To: Design, pneumatics
Subject: Kick-off, adjustable-stroke mini pneumatic cylinder

Builders of small assembly machines push, clamp and eject parts with mini cylinders. When a workpiece changes, they shim the tooling to move the forward end position. They want to set that position on the cylinder itself. We plan 20,000 a year at a factory cost of no more than 14 euros.

**Work**
- Full stroke 40 mm, +1/0. The forward end can be brought back by up to 10 mm, settable to 0.25 mm, without moving the retracted position.
- At least 86 N in both directions at 6 bar, after friction. Working pressure goes up to 10 bar, proof pressure is 15 bar.
- It moves 0.8 kg at up to 500 mm/s. It must arrive without a hard blow at both ends and at every stroke setting, and the user must be able to tune each arrival. The machine guides the load.
- Five million cycles without maintenance, on filtered air without a lubricator.

**Fit**
- ISO 6432 connections: M16 x 1.5 mounting noses, 17 mm long, and an M6 rod end, 16 mm long. Customers mount it by either end, in plates 3 to 8 mm thick. Air fittings are M5.
- Nuts on the rod are tightened to 4 N m.
- No more than 110 mm between the two mounting faces. Behind the rear one, 120 mm is free for moving parts.
- Cylinders stand side by side at 30 mm pitch. Air connections and arrival tuning must be reached from one side.
- The load hides the front of the rod, so the stroke is set from the rear.
- Standard magnetic switches, strapped on outside, must detect the piston.
- Mass below 200 g, as many ride on moving arms.

**Surroundings**
Indoors, 5 to 50 °C, with dust and some coolant mist.

Processes and suppliers are open.

The designer's answer:

**What 86 N and 0.8 kg ask for**

The M16 nose and M6 rod end belong to both the 12 and the 16 mm bore of ISO 6432, so force decides between them. With a 6 mm rod through both ends, a 12 mm bore has 85 mm² and gives 51 N at 6 bar, which is too little. A 16 mm bore has 173 mm² and gives 104 N, leaving 18 N for friction. The same area gives 173 N at 10 bar and 260 N at proof pressure, and these loads size the pieces.

The moving pieces weigh about 0.09 kg. With the load, 0.89 kg at 0.5 m/s carries 0.11 J. I estimate that a small elastomer ring takes 0.09 J, still to be tested, so rings alone are not enough. Air must do most of the braking.

**A stop that is set from behind**

A screw through the rear cap would be simple, but it limits retraction, which is the wrong end. A collar on the front rod limits nothing useful on extension and sits behind the load. I therefore run the rod out of both caps and put the stop on its rear end, where it meets the rear nose on extension. This costs some thrust, since a single rod would push on 201 mm², but force is equal both ways. Retracted, the rod reaches 88 mm behind the rear mounting face, and the 120 mm allows that.

The stop is a steel sleeve on the rod's M6 thread, jammed by a lock nut. One turn is 1 mm, so one flat of its hexagon is 0.17 mm. A plain nut would not do: at the shortest stroke the rod's thread begins 15 mm behind the nose, because thread must never enter the rod seal. The sleeve is counterbored 6.6 mm for 12 mm, passes over the smooth rod, and carries its own thread at the back. A TPU bumper 4.8 mm thick takes the contact.

**One rod, and a piston held without a thread**

Two rods screwed together at the piston would be easier to assemble. But an M4 stud has a 3.2 mm core and yields at about 1.9 N m at 500 MPa. A fitter who holds the front flats and tightens a rear nut to 4 N m would overload it. The rod is therefore one piece, 232.4 mm long, in cold-drawn 304 stainless against coolant. At its weakest section, the 4.7 mm thread reliefs, 4 N m gives 196 MPa in shear, against about 290 at yield.

The piston is clamped between two aluminium sleeves, whose tips are swaged into grooves in the rod. The groove walls offer 8.3 mm² each, so 260 N gives 31 MPa. The same sleeves work the air cushions.

The piston is split in two so that a bought magnet ring fits between the halves. The hub is 3.1 mm long and the magnet 3 mm, so clamping force passes it by. An O-ring round the rod and a double-acting piston seal part the chambers. An acetal band guides the piston.

**Braking inside the caps**

Separate cushion chambers, 15 mm long at the rear and 25 mm at the front, would bring the body to about 136 mm between mounting faces, above the 110 allowed. Instead, each 7 mm sleeve dives through a lip seal into the cap's own 8.2 mm bore, over about the last 15 mm at the rear and 25 mm at the front. Trapped air acts on 163 mm². Holding back 104 N of thrust and taking up 0.11 J over 15 mm needs (104 + 7) N / 163 mm², or 6.8 bar on average. With 10 bar supply it is about 11 bar, still below proof pressure, but the peaks are to be tested.

The front cap and its sleeve are 10 mm longer than the rear ones, because the stop takes up to 10 mm off the front cushion. With equal ones only about 5 mm would be left at the shortest stroke, the trapped space would shrink by only a third, and the stop bumper would take most of the blow. The longer ones leave 15 mm. At a speed held by throttling the exhaust, the front chamber still has about (104 - 18) N / 173 mm², or 5 bar, which is 6 bar absolute. With the needle shut, squeezing this air from 25 to 10 mm gives 6 x 25 / 15 x ln 2.5 - 1, or 8.2 bar on average, above the 6.8 needed. The price is that at full stroke the front needle slows the last 25 mm.

The trapped air leaves through a 1.1 mm duct, past a needle in a 1.6 mm seat, and back to the port side. The needle has an M4 x 0.5 thread and lifts 1.25 mm in 2.5 turns. At 30 mm pitch only 10 mm remains between the flat sides of neighbouring caps, too little for a screwdriver, so the needle lies parallel to the port and opens on the same side. A staked ledge stops it from being screwed out. On reversal, supply air lifts the cushion seal's lip and reaches the whole piston. A TPU ring in each cap takes the last contact.

**Closing the barrel for 14 euros**

Tie rods would add four rods and their nuts. Screwed caps need a thread about 0.6 mm deep, which is the whole barrel wall. The cost aim decides for rolling both barrel ends into grooves in the caps, which needs no extra pieces. The price is a cylinder that cannot be opened, acceptable where nobody plans maintenance.

The barrel is 304 stainless, 16 x 17.2 mm. At 15 bar its hoop stress is 1.5 x 16 / (2 x 0.6) = 20 MPa. Carbon steel would shield the magnet from the switches.

The caps differ only in the front one's extra 10 mm between mounting face and port, which also serves the cost aim: one set of tools makes all 40,000 a year. They are aluminium 6061. In steel the pair would weigh about 86 g more and bring the cylinder to about 258 g.

**How the pieces are made**

- Caps are turned from bar at both ends, milled and drilled. Die castings would still need every thread, seat and drilling machined, and pores could leak through the thin walls beside the duct. The two air drillings stand square to their faces, and a pressed ball plugs the radial one.
- The rod is turned and threaded at its ends, then centreless ground to 5.96 mm by a wheel that also forms the two grooves.
- Piston halves, sleeves, needles and the stop sleeve are turned from bar.
- Mounting nuts are cold formed, pierced and tapped, which suits 40,000 plain hexagons.
- Bumpers, the acetal band and the thread protectors are injection moulded.
- The barrel is drawn tube, sawn, faced and honed.

Seals, O-rings, balls, magnets, M6 nuts and steel bushes lined with bronze and PTFE are bought. The lined bushes and grease for life answer the missing lubricator. A wiper lip on each rod seal keeps dust out.

**Order of assembly**

1. Press bush and ball into each cap, fit seals, bumper and needle, and stake the last two.
2. Glue the magnet to its half and fit the acetal band. Stack the long sleeve, seal half with its seal and O-ring, guide half and the short sleeve on the rod, press them together and swage both tips.
3. Grease, and slide the barrel over the piston.
4. Pass the long cap over the front rod end and the short one over the rear, line up the ports, and roll in the barrel ends.
5. Test for leaks, stroke and cushioning.
6. Add mounting nuts, stop, lock nut, rod nut and protectors.

**Check against the brief**

- Stroke 40 mm, +1/0: met as drawn. It is 40.4 mm with the lock nut flush on the rod end and 40.8 mm with the stop fully clear. Each inner bumper may rise 0.1 to 0.2 mm when pressed in. The length tolerances of barrel, caps and piston must still be added up. Bumper squash under load is to be tested.
- Forward end back by 10 mm, set to 0.25 mm: met, 0.17 mm per flat. The retracted position stays.
- 86 N at 6 bar: 104 N before friction; friction to be tested.
- 0.8 kg at 500 mm/s: to be tested, above all the start past the cushion seal's lip. In the 7 mm² ring round the rod the air moves at only 173 x 0.5 / 7 = 12 m/s.
- 10 bar working, 15 bar proof: barrel and rod stresses are low, 20 MPa and 260 N / 17.3 mm² = 15 MPa, against about 200 and 500 at yield. Leakage and the rolled joints are to be tested.
- Soft, tunable arrival: to be tested at full and at shortest stroke. The weak case is the shortest stroke. There 15 mm of front cushion is left, and its air can average 8.2 bar where 6.8 is needed. What it leaves for the stop bumper is to be tested.
- Five million cycles without a lubricator: to be tested.
- Noses, rod end and ports: met. An 8 mm plate and a 6 mm nut leave 3 mm of nose. To mount by the rear nose, the stop must come off first, as its nut does not pass over it.
- 4 N m on the rod: met in the thread reliefs, 196 MPa in shear against about 290 at yield. The front spanner flats are only 3.5 mm long, so whether they stay sharp at 4 N m is to be tested. If they do not, flats and rod must be longer.
- 110 mm between mounting faces: met, 106.4 mm.
- 120 mm behind: met, under 89 mm bare and under 102 mm with a protector on. At full stroke the lock nut leaves no thread for the rear protector, so it stays off.
- 30 mm pitch: met, 25.4 mm over the nut corners. Ports and needles face one way.
- Stroke set from the rear: met.
- Magnetic switches: to be tested.
- Below 200 g: met, about 172 g.
- 5 to 50 °C, dust and mist: to be tested. The zinc-plated nuts and stop will rust before the stainless pieces, and must become stainless too if the mist test attacks them.
- 14 euros: not costed. Pieces, assembly and testing must be priced at 20,000 a year before release. Rolled joints serve it, but front and rear need different caps and sleeves.

Another weak spot stays open. The cap walls beside the duct are only about 0.55 mm thick, so the drill's drift and the force of rolling must be worked out against them. The rod can turn, so the machine, which guides the load, must also keep it upright.

The moving stop can pinch fingers against the rear nose, and this I do not accept. The instructions must therefore require a fixed guard on the machine, round the whole travel of the stop and the rod's rear end, and the air shut off and vented before anyone opens it to set the stroke. The guard is part of the machine, so the model shows none. The brief does not mention one, so whether customers can fit it is still to be asked.

design.py (build123d, millimetres) builds the pieces and their assembly, and ends with product, the parts list, where each made piece names the folder of its shop programs. Its other words: bodies: what moves as one, the first standing still; joins: how the copies of a body hold; joints: a tree, each at 0 in the pose drawn; after: joints that move first; holds_by: the pair that keeps a setting, or hand, or load; loose: taken away before the rest moves; flexible: thin and springy; stops: copies that meet at the end of a range; order: each copy with the way it comes from, and how far; show: about six seconds of the product at work; set: formed after fitting; comes_out: pulls right out; yearly: how many are made in a year; spec: the ratings, loads, sizes and flows of such a product.

FILE: design.py
"""Adjustable-stroke mini air cylinder, ISO 6432: bore 16, stroke 40, stop range 10, air cushions, magnetic piston."""
from math import cos, radians, sin, tan

from build123d import *


BORE, STROKE, ADJUST = 16, 40, 10
SETTING = 10  # stroke that the stop takes off
OVERTRAVEL = 0.4  # at each end, for a stroke of +1/0; an inner bumper rises by up to half of it as it is pressed in
FRONT_EXTRA = ADJUST  # on the front cap and its sleeve, so that 15 of cushion is left with the stop right in
SHOULDERS = 56.4 + STROKE  # between the mounting faces, less FRONT_EXTRA
PORT_ROLL = 45
EDGE = 0.2
POINT = 0.3  # length of a 118 degree drill point, in diameters

# End caps; z runs from the rear cap's mounting shoulder toward the barrel, and the front cap's shoulder lies at -FRONT_EXTRA
CAP_D, CAP_AF, CAP_L, CAP_CH = 22, 20, 12.5, 0.4
NOSE_D, NOSE_P, NOSE_L, NOSE_THREAD, NOSE_CH = 16, 1.5, 17, 13.5, 1  # ISO 6432 nose
NECK_D, NECK_W = 14, 2.15
COLLAR_D, COLLAR_L, CRIMP_LAND, CRIMP_L = 17.6, 1.2, 1.1, 1
CRIMP_D = 14.9
SPIGOT_D, SPIGOT_L = 15.97, 7.7
PORT_D, PORT_P, PORT_Z = 5, 0.8, 7.5  # M5 port
THROAT_D = 8.2
WAY_D, MOUTH_D = 6.8, 7.6  # round the rod, and round the wiper lip
SEAL_GROOVE_D, SEAL_GROOVE_W, SEAL_W, LIP = 10, 2.65, 2.4, 0.3
ROD_SEAL_Z, CUSHION_SEAL_Z = -15.5, 15.2
WIPER_D, WIPER_L, WIPER_WALL = 5.8, 1.2, 0.5
BUSH_D, BUSH_L, BUSH_Z, BUSH_LEAD = 8, 10, -11.5, 0.5  # ISO 3547 bush
BUSH_OVERSIZE = 0.03  # outside as sold; the bore is drawn as pressed in, closed to 6
CORD, GLAND_W, GLAND_DEPTH, GLAND_Z = 1, 1.3, 0.78, 16.6  # O-ring grooves
BARREL_RING, PISTON_RING, NEEDLE_RING = 14, 6, 1.6  # O-ring bores, drawn free
BUMPER_OD, BUMPER_ID, BUMPER_SUNK, BUMPER_PROUD, BUMPER_GAP, BUMPER_GRIP = 14, 10.4, 1.5, 1, 3, 0.25
FLARE, FLARE_H, FLARE_WALL = 0.3, 0.5, 0.6

# Cushion valve; x runs from the cap's axis toward the port flat
NEEDLE_Y, NEEDLE_Z = 7.2, 9.5
NEEDLE_D, SLOT_W = 4, 0.6
NEEDLE_P, NEEDLE_HEAD, SLOT_DEPTH = 0.5, 2.7, 0.8  # about four turns engage, against 11 N at 15 bar
NEEDLE_FACE_D, NEEDLE_BODY_D, NEEDLE_BODY_L = 3.7, 2.9, 7.2
NEEDLE_CORD, NEEDLE_GLAND, NEEDLE_GLAND_D, NEEDLE_GLAND_W = 0.8, 5.6, 1.7, 1.1  # the fitted ring is 3.3 across and clears the thread's 3.5 core
CONE_D, TIP_D, CONE_L = 2, 1.2, 2.4
TAPPED_X, CORE_X, CHAMBER_D, CHAMBER_X, CHAMBER_LEAD = 2.25, 1.5, 3, -2.5, 30  # a cone leads from the thread's core into the sealing bore
SEAT_D, SEAT_END = 1.6, -5
NEEDLE_OPEN, NEEDLE_TURNS = 1, 2.5  # turns from shut, as set and at most
LEDGE_D, LEDGE_H, LEDGE_ARC, PUNCH_D = 3, 0.8, 220, 4.4  # staked over the needle; it bears 1100 N
DUCT_D, DUCT_R, DUCT_ANGLE, DUCT_DEPTH = 1.1, 6.1, 108, 9.9
BYPASS_ANGLE, BYPASS_DEPTH = 126, 7.5
BALL_D, BALL_SEAT_D, BALL_SEAT_L, BALL_SUNK = 2.5, 2.47, 2.2, 1.3

# Barrel
BARREL_D = 17.2
BARREL_LEAD = 0.3  # opens the mouth wider than the piston seal

# Piston
PISTON_D, SEAL_HALF_L, PISTON_GROOVE_Z, RECESS_D = 15.5, 5.1, 1.4, 7.5
PISTON_SEAL_W, PISTON_SEAL_H = 2.2, 3.25  # squeezed 8 % and greased, to start at 1 bar
MAGNET_OD, MAGNET_ID, MAGNET_L, HUB_D, HUB_L = 15, 9, 3, 8.8, 3.1
WEAR_OD, WEAR_ID, WEAR_L, WEAR_GAP, WEAR_GROOVE_W, WEAR_GROOVE_Z = 15.9, 13.9, 2.9, 1.2, 3.15, 4
CUSHION_D, CUSHION_L, CUSHION_LEAD = 7, 20.4, 2  # the rear sleeve; it seals over the last 15 of the stroke

# Through rod, in one piece of cold-drawn bar with a yield of 500 MPa; its centre holes are undrawn
ROD_D, ROD_P, ROD_END, ROD_THREAD, ROD_CH = 6, 1, 16, 14.5, 0.7  # ISO 6432 rod end, M6
ROD_OUT, ROD_AF, ROD_FLAT_L, ROD_FLAT_CH = 21, 5, 3.5, 0.5
ROD_PLAY, REAR_THREAD, RELIEF_D = 0.04, 26, 4.7
ROD_LEAD, ROD_STEP_D = 1.3, 5.4  # cones that lead the seal lips on
SWAGE_D = 5  # root of the grooves that take the cushion sleeves' tips

# Nuts, stop and protectors
MOUNT_AF, MOUNT_L, MOUNT_FACE_D, MOUNT_FACE_L, MOUNT_CH = 22, 6, 20.5, 0.6, 0.4
FRONT_NUT_GAP, REAR_NUT_GAP = 1.8, 3.3
NUT_AF, NUT_L = 10, 5.2  # ISO 4032 M6
STOP_D, STOP_L, STOP_AF, STOP_FLAT_L, STOP_CH = 15, 21, 14, 6, 0.7
STOP_BORE, STOP_THREAD = 6.6, 9
PAD_L = 4.8
PLUG_D, PLUG_L, PLUG_SEAT_L, BEAD_D, BEAD_L, BEAD_RAMP = 10, 3.5, 4.5, 10.7, 1.5, 0.4
GUARD_D, GUARD_TIP_D, GUARD_L, GUARD_R, GUARD_DOME_R = 8.5, 7.8, 13.5, 1.2, 9
GUARD_BORE, GUARD_TIP_BORE, GUARD_WALL = 5.9, 5.65, 1.4

# Worked out
WALL = (BARREL_D - BORE) / 2
CAP_END = CAP_L + SPIGOT_L
CRIMP_Z = CAP_L + COLLAR_L
RAMP_Z = CRIMP_Z + CRIMP_LAND
BARREL_L = SHOULDERS - 2 * CRIMP_Z
PISTON_L = SHOULDERS - 2 * (CAP_END + BUMPER_PROUD + OVERTRAVEL) - STROKE
GUIDE_HALF_L = PISTON_L - SEAL_HALF_L
STACK_L = PISTON_L + 2 * CUSHION_L + FRONT_EXTRA
STACK_Z = ROD_OUT + NOSE_L + CAP_END + BUMPER_PROUD + OVERTRAVEL + STROKE - CUSHION_L  # the extra of cap and sleeve cancels out
ROD_L = 2 * (ROD_OUT + NOSE_L) + SHOULDERS + FRONT_EXTRA + STROKE + ADJUST
GROUND_D = ROD_D - ROD_PLAY
RELIEF_W = ROD_END - ROD_THREAD
FLAT_END = ROD_END + ROD_FLAT_L
NEEDLE_L = NEEDLE_BODY_L + CONE_L
NEEDLE_CORE = NEEDLE_D - NEEDLE_P
NEEDLE_CH = (NEEDLE_D - NEEDLE_BODY_D) / 2
LEAD_APEX = CORE_X - NEEDLE_CORE / 2 / tan(radians(CHAMBER_LEAD))
SEAT_X = CHAMBER_X - POINT * (CHAMBER_D - SEAT_D)
NEEDLE_TOP = SEAT_X - CONE_L * (SEAT_D - TIP_D) / (CONE_D - TIP_D) + NEEDLE_L + NEEDLE_OPEN * NEEDLE_P
LEDGE_X = NEEDLE_TOP + (NEEDLE_TURNS - NEEDLE_OPEN) * NEEDLE_P
VALVE = Pos(0, NEEDLE_Y, NEEDLE_Z) * Rot(Y=90)  # the needle's axis, z outward
DUCT = (DUCT_R * cos(radians(DUCT_ANGLE)), DUCT_R * sin(radians(DUCT_ANGLE)))
BYPASS = Rot(Z=BYPASS_ANGLE) * Pos(CAP_D / 2, 0, NEEDLE_Z) * Rot(Y=90)  # its mouth, z outward
UP = (Align.CENTER, Align.CENTER, Align.MIN)


def section(*corners):
    """Half section of a round piece, from (diameter, z) corners."""
    with BuildSketch(Plane.XZ) as sketch:
        with BuildLine():
            Polyline([(d / 2, z) for d, z in corners], close=True)
        make_face()
    return sketch.sketch


def band(inner, outer, z, width):
    """Half section of a plain ring or groove."""
    return section((inner, z), (outer, z), (outer, z + width), (inner, z + width))


def drilling(d, depth):
    """A drilled hole with its 118 degree point, down from z = 0."""
    with BuildPart() as hole:
        revolve(section((0, 0), (d, 0), (d, -depth), (0, -depth - POINT * d)))
    return hole.part


def valve_hole(staked):
    """Thread, lead-in cone, sealing bore and seat, on the needle's axis."""
    with BuildPart() as hole:
        revolve(section((0, CAP_D), (NEEDLE_D, CAP_D), (NEEDLE_D, TAPPED_X), (NEEDLE_CORE, TAPPED_X), (NEEDLE_CORE, CORE_X), (0, LEAD_APEX)))
        with Locations((0, 0, CORE_X)):
            add(drilling(CHAMBER_D, CORE_X - CHAMBER_X))
            add(drilling(SEAT_D, CORE_X - SEAT_END))
        if staked:  # a ring punch pushes the high side of the mouth down into a ledge that keeps the needle in
            revolve(band(0, PUNCH_D, LEDGE_X + LEDGE_H, CAP_D))
            revolve(Rot(Z=-90 - LEDGE_ARC / 2) * band(LEDGE_D, PUNCH_D, LEDGE_X, LEDGE_H), revolution_arc=LEDGE_ARC, mode=Mode.SUBTRACT)
    return hole.part


def make_rear_cap(staked=True, shoulder=0):
    nose, bush, seal = shoulder - NOSE_L, shoulder + BUSH_Z, shoulder + ROD_SEAL_Z
    with BuildPart() as cap:
        revolve(section(
            (MOUTH_D, nose), (NOSE_D - 2 * NOSE_CH, nose), (NOSE_D, nose + NOSE_CH), (NOSE_D, shoulder),
            (CAP_D - 2 * CAP_CH, shoulder), (CAP_D, shoulder + CAP_CH), (CAP_D, CAP_L - CAP_CH), (CAP_D - 2 * CAP_CH, CAP_L),
            (COLLAR_D, CAP_L), (COLLAR_D, CRIMP_Z - EDGE), (COLLAR_D - 2 * EDGE, CRIMP_Z),  # the barrel butts on this square shoulder
            (CRIMP_D, CRIMP_Z), (CRIMP_D, RAMP_Z), (SPIGOT_D, RAMP_Z + CRIMP_L),
            (SPIGOT_D, CAP_END - 3 * EDGE), (SPIGOT_D - 2 * EDGE, CAP_END), (THROAT_D, CAP_END), (THROAT_D, bush + BUSH_L + BUSH_LEAD),
            (BUSH_D, bush + BUSH_L), (BUSH_D, bush), (WAY_D, bush), (WAY_D, seal), (MOUTH_D, seal)))
        revolve(band(NECK_D, NOSE_D, nose + NOSE_THREAD, NECK_W), mode=Mode.SUBTRACT)  # thread relief
        revolve(band(BORE - 2 * GLAND_DEPTH, BORE, GLAND_Z, GLAND_W), mode=Mode.SUBTRACT)
        for z in (seal, CUSHION_SEAL_Z):
            revolve(band(0, SEAL_GROOVE_D, z, SEAL_GROOVE_W), mode=Mode.SUBTRACT)
        revolve(band(BUMPER_ID, BUMPER_OD, CAP_END - BUMPER_SUNK, BUMPER_SUNK), mode=Mode.SUBTRACT)
        Box(CAP_AF, CAP_AF, 3 * CAP_END, mode=Mode.INTERSECT)  # four flats
        with Locations(Plane.YZ * Pos(0, PORT_Z)):
            Cylinder(PORT_D / 2, CAP_D, align=UP, mode=Mode.SUBTRACT)
        add(VALVE * valve_hole(staked), mode=Mode.SUBTRACT)
        with Locations((*DUCT, CAP_END)):  # from the trapped air to the needle's chamber
            add(drilling(DUCT_D, DUCT_DEPTH), mode=Mode.SUBTRACT)
        with Locations(BYPASS):  # radial, from under the seat to the port side; a ball plugs the reamed mouth
            add(drilling(DUCT_D, BYPASS_DEPTH), mode=Mode.SUBTRACT)
            add(drilling(BALL_SEAT_D, BALL_SEAT_L), mode=Mode.SUBTRACT)
        if staked:  # a flared lip keeps the bumper in
            for d, mode in ((BUMPER_ID, Mode.ADD), (BUMPER_ID - 2 * FLARE_WALL, Mode.SUBTRACT)):
                revolve(section((d, CAP_END), (d, CAP_END - FLARE_H), (d + 2 * FLARE, CAP_END)), mode=mode)
    return cap.part


def make_front_cap(staked=True):
    """The rear cap, longer between shoulder and port to take the longer sleeve."""
    return make_rear_cap(staked, -FRONT_EXTRA)


def make_barrel(rim=CRIMP_D):
    """Both ends are rolled down to the rim diameter, in the caps' grooves and against their shoulders."""
    end = BARREL_L / 2
    land, knee = end - CRIMP_LAND, end - CRIMP_LAND - CRIMP_L
    half = [(BORE, knee), (rim, land), (rim + 2 * BARREL_LEAD, end), (rim + 2 * WALL, end), (rim + 2 * WALL, land), (BARREL_D, knee)]
    with BuildPart() as barrel:
        revolve(section(*half, *[(d, -z) for d, z in reversed(half)]))
    return barrel.part


def make_piston_rod():
    rear = ROD_L - REAR_THREAD - RELIEF_W
    with BuildPart() as rod:
        revolve(section(
            (0, 0), (ROD_D - 2 * ROD_CH, 0), (ROD_D, ROD_CH), (ROD_D, ROD_THREAD),
            (ROD_STEP_D, ROD_END), (GROUND_D, ROD_END + ROD_FLAT_CH), (GROUND_D, FLAT_END - ROD_FLAT_CH),
            (ROD_AF, FLAT_END), (GROUND_D, FLAT_END + ROD_LEAD), (GROUND_D, rear - ROD_LEAD), (ROD_AF, rear),
            (ROD_D, rear + RELIEF_W), (ROD_D, ROD_L - ROD_CH), (ROD_D - 2 * ROD_CH, ROD_L), (0, ROD_L)))
        for z in (ROD_THREAD, rear):  # thread reliefs
            revolve(band(RELIEF_D, BORE, z, RELIEF_W), mode=Mode.SUBTRACT)
        for z, ramp in ((STACK_Z, CUSHION_LEAD), (STACK_Z + STACK_L, -CUSHION_LEAD)):  # their square walls take the piston's thrust
            revolve(section((SWAGE_D, z), (ROD_D, z), (ROD_D, z + ramp)), mode=Mode.SUBTRACT)
        with BuildSketch(Plane.XY.offset(ROD_END)):  # spanner flats
            Circle(ROD_D)
            Rectangle(ROD_AF, ROD_AF, mode=Mode.SUBTRACT)
        extrude(amount=ROD_FLAT_L, mode=Mode.SUBTRACT)
    return rod.part


def make_piston_seal_half():
    with BuildPart() as half:
        Cylinder(PISTON_D / 2, SEAL_HALF_L, align=UP)
        chamfer(half.edges().filter_by(GeomType.CIRCLE), EDGE)
        Hole(ROD_D / 2)
        revolve(band(SEAL_GROOVE_D, BORE, PISTON_GROOVE_Z, SEAL_GROOVE_W), mode=Mode.SUBTRACT)
        revolve(band(0, RECESS_D, SEAL_HALF_L - GLAND_W, GLAND_W), mode=Mode.SUBTRACT)
    return half.part


def make_piston_guide_half():
    with BuildPart() as half:
        with Locations((0, 0, HUB_L)):
            Cylinder(PISTON_D / 2, GUIDE_HALF_L - HUB_L, align=UP)
        chamfer(half.edges().filter_by(GeomType.CIRCLE), EDGE)
        Cylinder(HUB_D / 2, HUB_L, align=UP)  # carries the magnet
        Hole(ROD_D / 2)
        revolve(band(WEAR_ID, BORE, WEAR_GROOVE_Z, WEAR_GROOVE_W), mode=Mode.SUBTRACT)
    return half.part


def make_rear_cushion_sleeve(tip=SWAGE_D, length=CUSHION_L):
    """Its tip is swaged into the rod's groove, where it bears 2 kN, and leads into the cushion seal."""
    land = length - CUSHION_LEAD
    with BuildPart() as sleeve:
        revolve(section((ROD_D, 0), (CUSHION_D, 0), (CUSHION_D, land), (tip + CUSHION_D - ROD_D, length), (tip, length), (ROD_D, land)))
    return sleeve.part


def make_front_cushion_sleeve(tip=SWAGE_D):
    return make_rear_cushion_sleeve(tip, CUSHION_L + FRONT_EXTRA)


def make_cushion_needle():
    with BuildPart() as needle:
        revolve(section((0, 0), (NEEDLE_FACE_D, 0), (NEEDLE_D, (NEEDLE_FACE_D - NEEDLE_D) / 2), (NEEDLE_D, NEEDLE_CH - NEEDLE_HEAD), (NEEDLE_BODY_D, -NEEDLE_HEAD),
                        (NEEDLE_BODY_D, -NEEDLE_BODY_L), (CONE_D, -NEEDLE_BODY_L), (TIP_D, -NEEDLE_L), (0, -NEEDLE_L)))
        revolve(band(NEEDLE_GLAND_D, NEEDLE_D, -NEEDLE_GLAND - NEEDLE_GLAND_W, NEEDLE_GLAND_W), mode=Mode.SUBTRACT)
        Box(2 * NEEDLE_D, SLOT_W, 2 * SLOT_DEPTH, mode=Mode.SUBTRACT)
    return needle.part


def make_wear_ring():
    with BuildPart() as ring:
        revolve(band(WEAR_ID, WEAR_OD, 0, WEAR_L))
        with Locations((WEAR_OD / 2, 0)):
            Box(WEAR_OD, WEAR_GAP, WEAR_L, align=UP, mode=Mode.SUBTRACT)
    return ring.part


def make_inner_bumper():
    foot, top = FLARE_H - BUMPER_SUNK, FLARE_H + BUMPER_PROUD
    inner, outer, neck = BUMPER_ID - BUMPER_GRIP, BUMPER_OD + BUMPER_GRIP, BUMPER_ID + 2 * FLARE
    with BuildPart() as bumper:  # a little wider than its groove; the gap lies over the cushion duct
        revolve(section((inner, 0), (inner, foot), (outer, foot), (outer, 0), (BUMPER_OD - EDGE, top), (neck + EDGE, top), (neck, FLARE_H)))
        with Locations((BUMPER_OD / 2, 0)):
            Box(BUMPER_OD, BUMPER_GAP, BUMPER_OD, mode=Mode.SUBTRACT)
    return bumper.part


def make_mounting_nut():
    cone = MOUNT_AF / 2 * tan(radians(30))
    with BuildPart() as nut:
        with BuildSketch(Plane.XY.offset(MOUNT_FACE_L)):
            RegularPolygon(MOUNT_AF / 2, 6, major_radius=False)
        extrude(amount=MOUNT_L - MOUNT_FACE_L)
        revolve(section((0, MOUNT_L), (MOUNT_AF, MOUNT_L), (2 * MOUNT_AF, MOUNT_L - cone), (0, MOUNT_L - cone)), mode=Mode.INTERSECT)
        Cylinder(MOUNT_FACE_D / 2, MOUNT_FACE_L, align=UP)  # washer face
        Hole(NOSE_D / 2)
        chamfer(nut.edges().filter_by(GeomType.CIRCLE).group_by(SortBy.RADIUS)[0], MOUNT_CH)
    return nut.part


def make_stop_sleeve():
    with BuildPart() as sleeve:
        Cylinder(STOP_D / 2, STOP_L, align=UP)
        chamfer(sleeve.edges().sort_by(Axis.Z)[-1], STOP_CH)
        Hole(ROD_D / 2)
        add(drilling(STOP_BORE, STOP_L - STOP_THREAD), rotation=(180, 0, 0), mode=Mode.SUBTRACT)  # passes over the smooth rod
        Cylinder(PLUG_D / 2, PLUG_SEAT_L, align=UP, mode=Mode.SUBTRACT)
        revolve(band(0, BEAD_D + EDGE, PLUG_L - BEAD_L, BEAD_L), mode=Mode.SUBTRACT)  # takes the bumper's bead
        with BuildSketch(Plane.XY.offset(STOP_L)):
            Circle(STOP_D)
            RegularPolygon(STOP_AF / 2, 6, major_radius=False, mode=Mode.SUBTRACT)
        extrude(amount=-STOP_FLAT_L, mode=Mode.SUBTRACT)
    return sleeve.part


def make_stop_bumper():
    with BuildPart() as bumper:
        revolve(section((STOP_BORE + EDGE, -PAD_L), (STOP_D - EDGE, -PAD_L), (STOP_D, 0), (PLUG_D, 0), (PLUG_D, PLUG_L - BEAD_L),
                        (BEAD_D, PLUG_L - BEAD_L + BEAD_RAMP), (PLUG_D - EDGE, PLUG_L), (STOP_BORE, PLUG_L)))
    return bumper.part


def make_thread_protector():
    with BuildPart() as guard:
        Cone(GUARD_D / 2, GUARD_TIP_D / 2, GUARD_L, align=UP)
        with Locations((0, 0, GUARD_L - GUARD_DOME_R)):
            Sphere(GUARD_DOME_R, mode=Mode.INTERSECT)  # domed tip
        fillet(guard.faces().filter_by(GeomType.CONE).edges().sort_by(Axis.Z)[-1], GUARD_R)
        Cone(GUARD_BORE / 2, GUARD_TIP_BORE / 2, GUARD_L - GUARD_WALL, align=UP, mode=Mode.SUBTRACT)
    return guard.part


def make_nut():
    cone = NUT_L / tan(radians(30))
    with BuildPart() as nut:
        with BuildSketch():
            RegularPolygon(NUT_AF / 2, 6, major_radius=False)
        extrude(amount=NUT_L)
        revolve(section((ROD_D, 0), (NUT_AF - 0.5, 0), (NUT_AF - 0.5 + cone, NUT_L / 2), (NUT_AF - 0.5, NUT_L), (ROD_D, NUT_L)), mode=Mode.INTERSECT)
    return nut.part


def make_lip_seal(shaft):
    """U-cup with its heel on z = 0; the lips are drawn free, and face the pressure at +z."""
    middle = (shaft + SEAL_GROOVE_D) / 2
    with BuildPart() as seal:
        revolve(section((shaft + LIP, 0), (SEAL_GROOVE_D, 0), (SEAL_GROOVE_D, SEAL_W / 2), (SEAL_GROOVE_D + 2 * LIP, SEAL_W), (middle + 0.6, SEAL_W),
                        (middle, SEAL_W / 2), (middle - 0.6, SEAL_W), (shaft - LIP, SEAL_W), (shaft + LIP, SEAL_W / 2)))
    return seal.part


def make_rod_seal():
    with BuildPart() as seal:
        add(make_lip_seal(ROD_D))
        revolve(section((ROD_D + LIP, 0), (ROD_D + LIP + 2 * WIPER_WALL, 0), (WIPER_D + 2 * WIPER_WALL, -WIPER_L), (WIPER_D, -WIPER_L)))  # wiper lip
    return seal.part


def make_piston_seal():
    with BuildPart() as seal:
        with BuildSketch(Plane.XZ):
            with Locations(((BORE + SEAL_GROOVE_D) / 4, 0)):
                SlotOverall(PISTON_SEAL_H, PISTON_SEAL_W)
        revolve(axis=Axis.Z)
    return seal.part


def make_o_ring(bore, cord=CORD):
    with BuildPart() as ring:
        Torus((bore + cord) / 2, cord / 2)
    return ring.part


def make_plain_ring(inner, outer, length):
    with BuildPart() as ring:
        revolve(band(inner, outer, 0, length))
        chamfer(ring.edges().filter_by(GeomType.CIRCLE), EDGE)
    return ring.part


# Places along the axis, from the middle of the barrel toward the stop
AXIS_Z = MOUNT_AF / 2
PISTON_AT = -STROKE / 2 + SETTING - PISTON_L / 2
TIP_AT = PISTON_AT - CUSHION_L - FRONT_EXTRA - STACK_Z
ROD_NUT_AT = TIP_AT + ROD_END - NUT_L
STOP_AT = SHOULDERS / 2 + NOSE_L + PAD_L
LOCK_AT = STOP_AT + STOP_L


def rearward(at, roll=0):
    """On the axis, with the piece's z toward the stop and its x up."""
    return Pos(0, -at, AXIS_Z) * Rot(Z=-90) * Rot(X=roll + 180) * Rot(Y=90)


def forward(at, roll=0):
    """On the axis, with the piece's z toward the working end and its x up."""
    return Pos(0, -at, AXIS_Z) * Rot(Z=-90) * Rot(X=roll) * Rot(Y=-90)


CAPS = [rearward(-SHOULDERS / 2, PORT_ROLL), forward(SHOULDERS / 2, PORT_ROLL)]
NOSES = [CAPS[0] * Pos(0, 0, -FRONT_EXTRA), CAPS[1]]  # at the mounting shoulders
NEEDLES = [cap * VALVE * Pos(0, 0, NEEDLE_TOP) for cap in CAPS]

if __name__ == "__main__":
    assembly = Compound(children=[
        rearward(0) * make_barrel(),  # Barrel-1
        CAPS[0] * make_front_cap(),  # Front cap-1
        CAPS[1] * make_rear_cap(),  # Rear cap-1
        *[nose * Pos(0, 0, BUSH_Z) * make_plain_ring(ROD_D, BUSH_D + BUSH_OVERSIZE, BUSH_L) for nose in NOSES],  # Rod bush
        *[nose * Pos(0, 0, ROD_SEAL_Z) * make_rod_seal() for nose in NOSES],  # Rod seal
        *[cap * Pos(0, 0, CUSHION_SEAL_Z) * make_lip_seal(CUSHION_D) for cap in CAPS],  # Cushion seal
        *[cap * Pos(0, 0, CAP_END - FLARE_H) * Rot(Z=DUCT_ANGLE) * make_inner_bumper() for cap in CAPS],  # Inner bumper
        *[cap * Pos(0, 0, GLAND_Z + GLAND_W / 2) * make_o_ring(BARREL_RING) for cap in CAPS],  # Barrel O-ring
        *[cap * BYPASS * Pos(0, 0, -BALL_SUNK) * Sphere(BALL_D / 2) for cap in CAPS],  # Plug ball
        *[place * make_cushion_needle() for place in NEEDLES],  # Cushion needle
        *[place * Pos(0, 0, -NEEDLE_GLAND - NEEDLE_GLAND_W / 2) * make_o_ring(NEEDLE_RING, NEEDLE_CORD) for place in NEEDLES],  # Needle O-ring
        rearward(TIP_AT, -20) * make_piston_rod(),  # Piston rod-1
        forward(PISTON_AT) * make_front_cushion_sleeve(),  # Front cushion sleeve-1
        rearward(PISTON_AT + PISTON_L) * make_rear_cushion_sleeve(),  # Rear cushion sleeve-1
        rearward(PISTON_AT) * make_piston_seal_half(),  # Piston seal half-1
        rearward(PISTON_AT + SEAL_HALF_L) * make_piston_guide_half(),  # Piston guide half-1
        rearward(PISTON_AT + PISTON_GROOVE_Z + SEAL_GROOVE_W / 2) * make_piston_seal(),  # Piston seal-1
        rearward(PISTON_AT + SEAL_HALF_L - GLAND_W / 2) * make_o_ring(PISTON_RING),  # Piston O-ring-1
        rearward(PISTON_AT + SEAL_HALF_L + HUB_L - MAGNET_L) * make_plain_ring(MAGNET_ID, MAGNET_OD, MAGNET_L),  # Magnet ring-1
        rearward(PISTON_AT + SEAL_HALF_L + WEAR_GROOVE_Z) * make_wear_ring(),  # Wear ring-1
        forward(-SHOULDERS / 2 - FRONT_EXTRA - FRONT_NUT_GAP, 30) * make_mounting_nut(),  # Mounting nut-1
        rearward(SHOULDERS / 2 + REAR_NUT_GAP, 30) * make_mounting_nut(),  # Mounting nut-2
        rearward(STOP_AT, 30) * make_stop_sleeve(),  # Stop sleeve-1
        rearward(STOP_AT) * make_stop_bumper(),  # Stop bumper-1
        rearward(LOCK_AT, 50) * make_nut(),  # Lock nut-1
        rearward(ROD_NUT_AT, 30) * make_nut(),  # Rod nut-1
        *[place * make_thread_protector() for place in (forward(ROD_NUT_AT), rearward(LOCK_AT + NUT_L))],  # Thread protector
    ])


def thread(male, d, pitch, start, end):
    ends = [list(at) if isinstance(at, tuple) else [0, 0, at] for at in (start, end)]
    return {"male": male, "d": d, "pitch": pitch, "from": ends[0], "to": ends[1]}


def put(copy, side, travel):
    return {"put": [copy], "from": side, "travel": travel}


def way(place):
    return [round(v, 4) for v in place.z_axis.direction]


def cap_threads(shoulder):
    return [
        thread(True, NOSE_D, NOSE_P, shoulder - NOSE_L, shoulder + NOSE_THREAD - NOSE_L),
        thread(False, PORT_D, PORT_P, (CAP_AF / 2, 0, PORT_Z), (THROAT_D / 2, 0, PORT_Z)),
        thread(False, NEEDLE_D, NEEDLE_P, (LEDGE_X, NEEDLE_Y, NEEDLE_Z), (TAPPED_X, NEEDLE_Y, NEEDLE_Z))]


def cap_group(n):
    cap, needle = CAPS[n - 1], NEEDLES[n - 1]
    return {"group": f"cap {n}", "steps": [
        {"put": [CAP_NAMES[n - 1]]},
        put(f"Rod bush-{n}", way(cap), 50),
        put(f"Plug ball-{n}", way(cap * BYPASS), 10),
        put(f"Rod seal-{n}", way(cap * Rot(Y=180)), 10),
        put(f"Cushion seal-{n}", way(cap), 15),
        put(f"Inner bumper-{n}", way(cap), 10),
        put(f"Barrel O-ring-{n}", way(cap), 15),
        {"group": f"needle {n}", "steps": [{"put": [f"Cushion needle-{n}"]}, put(f"Needle O-ring-{n}", way(needle * Rot(Y=180)), 10)]},
        put(f"@needle {n}", way(needle), 20)]}


CAP_NAMES = ["Front cap-1", "Rear cap-1"]
FRONT, REAR, CENTRE = [0, 1, 0], [0, -1, 0], [0, 0, AXIS_Z]
RETRACTED, EXTENDED = SETTING - STROKE - OVERTRAVEL, SETTING + OVERTRAVEL
BACKED_OFF, UNSCREWED = 360 * EXTENDED / ROD_P, 360 * REAR_THREAD / ROD_P  # to the full stroke, and right off the rod
NEEDLE_RANGE = [-360 * NEEDLE_OPEN, 360 * (NEEDLE_TURNS - NEEDLE_OPEN)]
NBR = {"material": "rubber NBR", "finish": "black rubber"}
ALLOY = {"material": "aluminium 6061-T6", "finish": "aluminium"}
PORTS = [list((cap * Pos(CAP_AF / 2 - 1, 0, PORT_Z)).position) for cap in CAPS]

product = {
    "name": "Adjustable-stroke mini air cylinder 16 x 40 - 10",
    "yearly": 20000,
    "pieces": {
        "Barrel": {"folder": "barrel", "material": "stainless steel 304", "finish": "#938b80 stainless steel", "set": True},
        "Front cap": {"folder": "front_cap", **ALLOY, "set": True, "threads": cap_threads(-FRONT_EXTRA)},
        "Rear cap": {"folder": "rear_cap", **ALLOY, "set": True, "threads": cap_threads(0)},
        "Piston rod": {"folder": "piston_rod", "material": "stainless steel 304", "finish": "polished stainless steel", "threads": [
            thread(True, ROD_D, ROD_P, 0, ROD_THREAD), thread(True, ROD_D, ROD_P, ROD_L, ROD_L - REAR_THREAD)]},
        "Piston seal half": {"folder": "piston_seal_half", **ALLOY},
        "Piston guide half": {"folder": "piston_guide_half", **ALLOY},
        "Front cushion sleeve": {"folder": "front_cushion_sleeve", **ALLOY, "set": True},
        "Rear cushion sleeve": {"folder": "rear_cushion_sleeve", **ALLOY, "set": True},
        "Cushion needle": {"folder": "cushion_needle", "material": "stainless steel 303", "finish": "stainless steel",
                           "threads": [thread(True, NEEDLE_D, NEEDLE_P, 0, -NEEDLE_HEAD)]},
        "Wear ring": {"folder": "wear_ring", "material": "acetal (POM)", "finish": "black plastic", "flexible": True},
        "Inner bumper": {"folder": "inner_bumper", "material": "TPU", "finish": "#c4c6c6 plastic"},
        "Mounting nut": {"folder": "mounting_nut", "material": "cold-heading steel C10C", "finish": "zinc steel",
                         "threads": [thread(False, NOSE_D, NOSE_P, 0, MOUNT_L)]},
        "Stop sleeve": {"folder": "stop_sleeve", "material": "free-cutting steel 11SMnPb30", "finish": "zinc steel",
                        "threads": [thread(False, ROD_D, ROD_P, STOP_L, STOP_L - STOP_THREAD)]},
        "Stop bumper": {"folder": "stop_bumper", "material": "TPU", "finish": "#c4c6c6 plastic"},
        "Thread protector": {"folder": "thread_protector", "material": "TPE", "finish": "#4466b8 plastic"},
        "Rod nut": {"bought": "ISO4032 M6", "finish": "zinc steel"},
        "Lock nut": {"bought": "ISO4032 M6", "finish": "zinc steel"},
        "Rod bush": {"bought": "wrapped composite bush 6 x 8 x 10", "material": "mild steel strip with sintered bronze and PTFE lining",
                     "finish": "tin-plated steel", "grams": 1.65},
        # The three seals and the magnet are ordered to these sizes; all seals, the bore and the rod are greased for life (lithium grease, NLGI 2)
        "Rod seal": {"bought": "pneumatic rod seal 6 x 10 x 3.6, NBR u-cup with wiper lip, 16 bar", **NBR, "grams": 0.1},
        "Cushion seal": {"bought": "pneumatic cushion seal 7 x 10 x 2.4, NBR u-cup, 16 bar", **NBR, "grams": 0.1},
        "Piston seal": {"bought": "double-acting pneumatic piston seal 16 x 10 x 2.2, NBR, 16 bar", **NBR, "grams": 0.3},
        "Barrel O-ring": {"bought": f"ORING {BARREL_RING}x{CORD}", **NBR},
        "Piston O-ring": {"bought": f"ORING {PISTON_RING}x{CORD}", **NBR},
        "Needle O-ring": {"bought": f"ORING {NEEDLE_RING}x{NEEDLE_CORD}", **NBR},
        "Plug ball": {"bought": f"BALL {BALL_D}", "material": "stainless steel 420", "finish": "stainless steel"},
        "Magnet ring": {"bought": "bonded ring magnet 15 x 9 x 3, magnetised along", "material": "neodymium magnet", "finish": "dark grey plastic", "grams": 2},
    },
    "bodies": {  # mounting nuts and rod nut turn freely until a bracket and a load are fitted
        "cylinder": ["Barrel-1"],
        "rod": ["Piston rod-1", "Front cushion sleeve-1", "Rear cushion sleeve-1", "Piston seal half-1", "Piston guide half-1",
                "Piston seal-1", "Piston O-ring-1", "Magnet ring-1", "Wear ring-1", "Rod nut-1"],
        "stop": ["Stop sleeve-1", "Stop bumper-1"],
        "lock nut": ["Lock nut-1"],
        **{f"protector {n}": [f"Thread protector-{n}"] for n in (1, 2)},
        **{f"needle {n}": [f"Cushion needle-{n}", f"Needle O-ring-{n}"] for n in (1, 2)},
    },
    "joins": [
        *[["Barrel-1", name, "crimp"] for name in CAP_NAMES],
        *[[f"{piece}-{n}", CAP_NAMES[n - 1], "press"] for piece in ("Rod bush", "Plug ball", "Inner bumper") for n in (1, 2)],
        *[[CAP_NAMES[n - 1], f"Inner bumper-{n}", "stake"] for n in (1, 2)],
        *[[f"{end} cushion sleeve-1", "Piston rod-1", "crimp"] for end in ("Front", "Rear")],  # swaged while they are pressed against the piston halves
        ["Magnet ring-1", "Piston guide half-1", "glue"],  # bedded in epoxy on hub and shoulder
        ["Stop bumper-1", "Stop sleeve-1", "snap"],
    ],
    "joints": [
        {"name": "stroke", "type": "turn-slide", "on": "cylinder", "moves": "rod", "at": CENTRE, "axis": FRONT, "range": [RETRACTED, EXTENDED],
         "after": {"lock": BACKED_OFF, "adjust": BACKED_OFF}},
        {"name": "lock", "type": "screw", "on": "rod", "moves": "lock nut", "at": CENTRE, "axis": REAR, "pitch": ROD_P, "range": [0, UNSCREWED], "comes_out": True},
        {"name": "adjust", "type": "screw", "on": "rod", "moves": "stop", "at": CENTRE, "axis": REAR, "pitch": ROD_P, "range": [0, UNSCREWED], "comes_out": True,
         "after": {"lock": UNSCREWED}, "holds_by": ["Lock nut-1", "Stop sleeve-1"]},
        *[{"name": f"uncap {n}", "type": "slide", "on": "rod", "moves": f"protector {n}", "at": CENTRE, "axis": axis, "range": [0, 30], "loose": True}
          for n, axis in ((1, FRONT), (2, REAR))],
        *[{"name": f"cushion {n}", "type": "screw", "on": "cylinder", "moves": f"needle {n}", "at": list(place.position), "axis": way(place), "pitch": NEEDLE_P,
           "range": NEEDLE_RANGE, "holds_by": [f"Needle O-ring-{n}", CAP_NAMES[n - 1]]}
          for n, place in enumerate(NEEDLES, 1)],
    ],
    "stops": [  # with the stop backed off; as drawn, its bumper meets the rear nose at stroke 0
        {"joint": "stroke.slide", "at": RETRACTED, "between": ["Piston guide half-1", "Inner bumper-2"]},
        {"joint": "stroke.slide", "at": EXTENDED, "between": ["Piston seal half-1", "Inner bumper-1"]},
        {"joint": "stroke.slide", "at": EXTENDED, "between": ["Stop bumper-1", "Rear cap-1"]},
        *[{"joint": f"cushion {n}", "at": at, "between": [f"Cushion needle-{n}", CAP_NAMES[n - 1]]} for n in (1, 2) for at in NEEDLE_RANGE],
    ],
    "order": [
        {"put": ["Piston rod-1"]},
        put("Front cushion sleeve-1", FRONT, 120),
        {"group": "guide half", "steps": [{"put": ["Piston guide half-1"]}, put("Magnet ring-1", FRONT, 10), put("Wear ring-1", REAR, 10)]},
        *[put(copy, REAR, 140) for copy in ("Piston seal half-1", "Piston seal-1", "Piston O-ring-1", "@guide half", "Rear cushion sleeve-1")],
        put("Barrel-1", REAR, 150),
        cap_group(1), put("@cap 1", FRONT, 110),
        cap_group(2), put("@cap 2", REAR, 100),
        put("Mounting nut-1", FRONT, 80), put("Mounting nut-2", REAR, 80),
        {"group": "stop", "steps": [{"put": ["Stop sleeve-1"]}, put("Stop bumper-1", FRONT, 15)]},
        put("@stop", REAR, 50), put("Lock nut-1", REAR, 25), put("Rod nut-1", FRONT, 25),
        put("Thread protector-1", FRONT, 20), put("Thread protector-2", REAR, 20),
    ],
    "show": [
        {"move": {"stroke.slide": RETRACTED}, "seconds": 0.8},
        {"move": {"stroke.slide": 0}, "seconds": 0.8},
        {"move": {"uncap 2": 20}, "seconds": 0.5},
        {"move": {"lock": BACKED_OFF}, "seconds": 0.8},
        {"move": {"adjust": BACKED_OFF}, "seconds": 0.8},
        {"move": {"stroke.slide": RETRACTED}, "seconds": 0.8},
        {"move": {"stroke.slide": EXTENDED}, "seconds": 1},
        {"move": {"stroke.slide": RETRACTED}, "seconds": 1},
    ],
    "spec": {
        "size": [238.6, 25.4, 22], "grams": 172,
        "mates": [["Front cap-1", "mini cylinder 16"], ["Rear cap-1", "mini cylinder 16"], ["Piston rod-1", "rod thread M6"], ["Front cap-1", "M5"], ["Rear cap-1", "M5"]],
        "work": [{"drive": "stroke.slide", "by": "fluid", "out": "stroke.slide", "travel": STROKE, "newtons": 86, "rated": 104}],
        "loads": [{"in": "Barrel-1", "bar": 15}, {"joint": "stroke.slide", "newtons": 173}],  # proof pressure, and the force at 10 bar
        "flows": [{"of": "air", "bar": 10, "in": port, "out": [0, side * STROKE / 2, AXIS_Z + DUCT_R], "open": {"stroke.slide": SETTING - STROKE / 2 - extra},
                   "bore": 2} for port, side, extra in zip(PORTS, (1, -1), (FRONT_EXTRA, 0))],  # by area: with the sleeve out of its seal the way is a ring gap of 7 mm2
    },
}
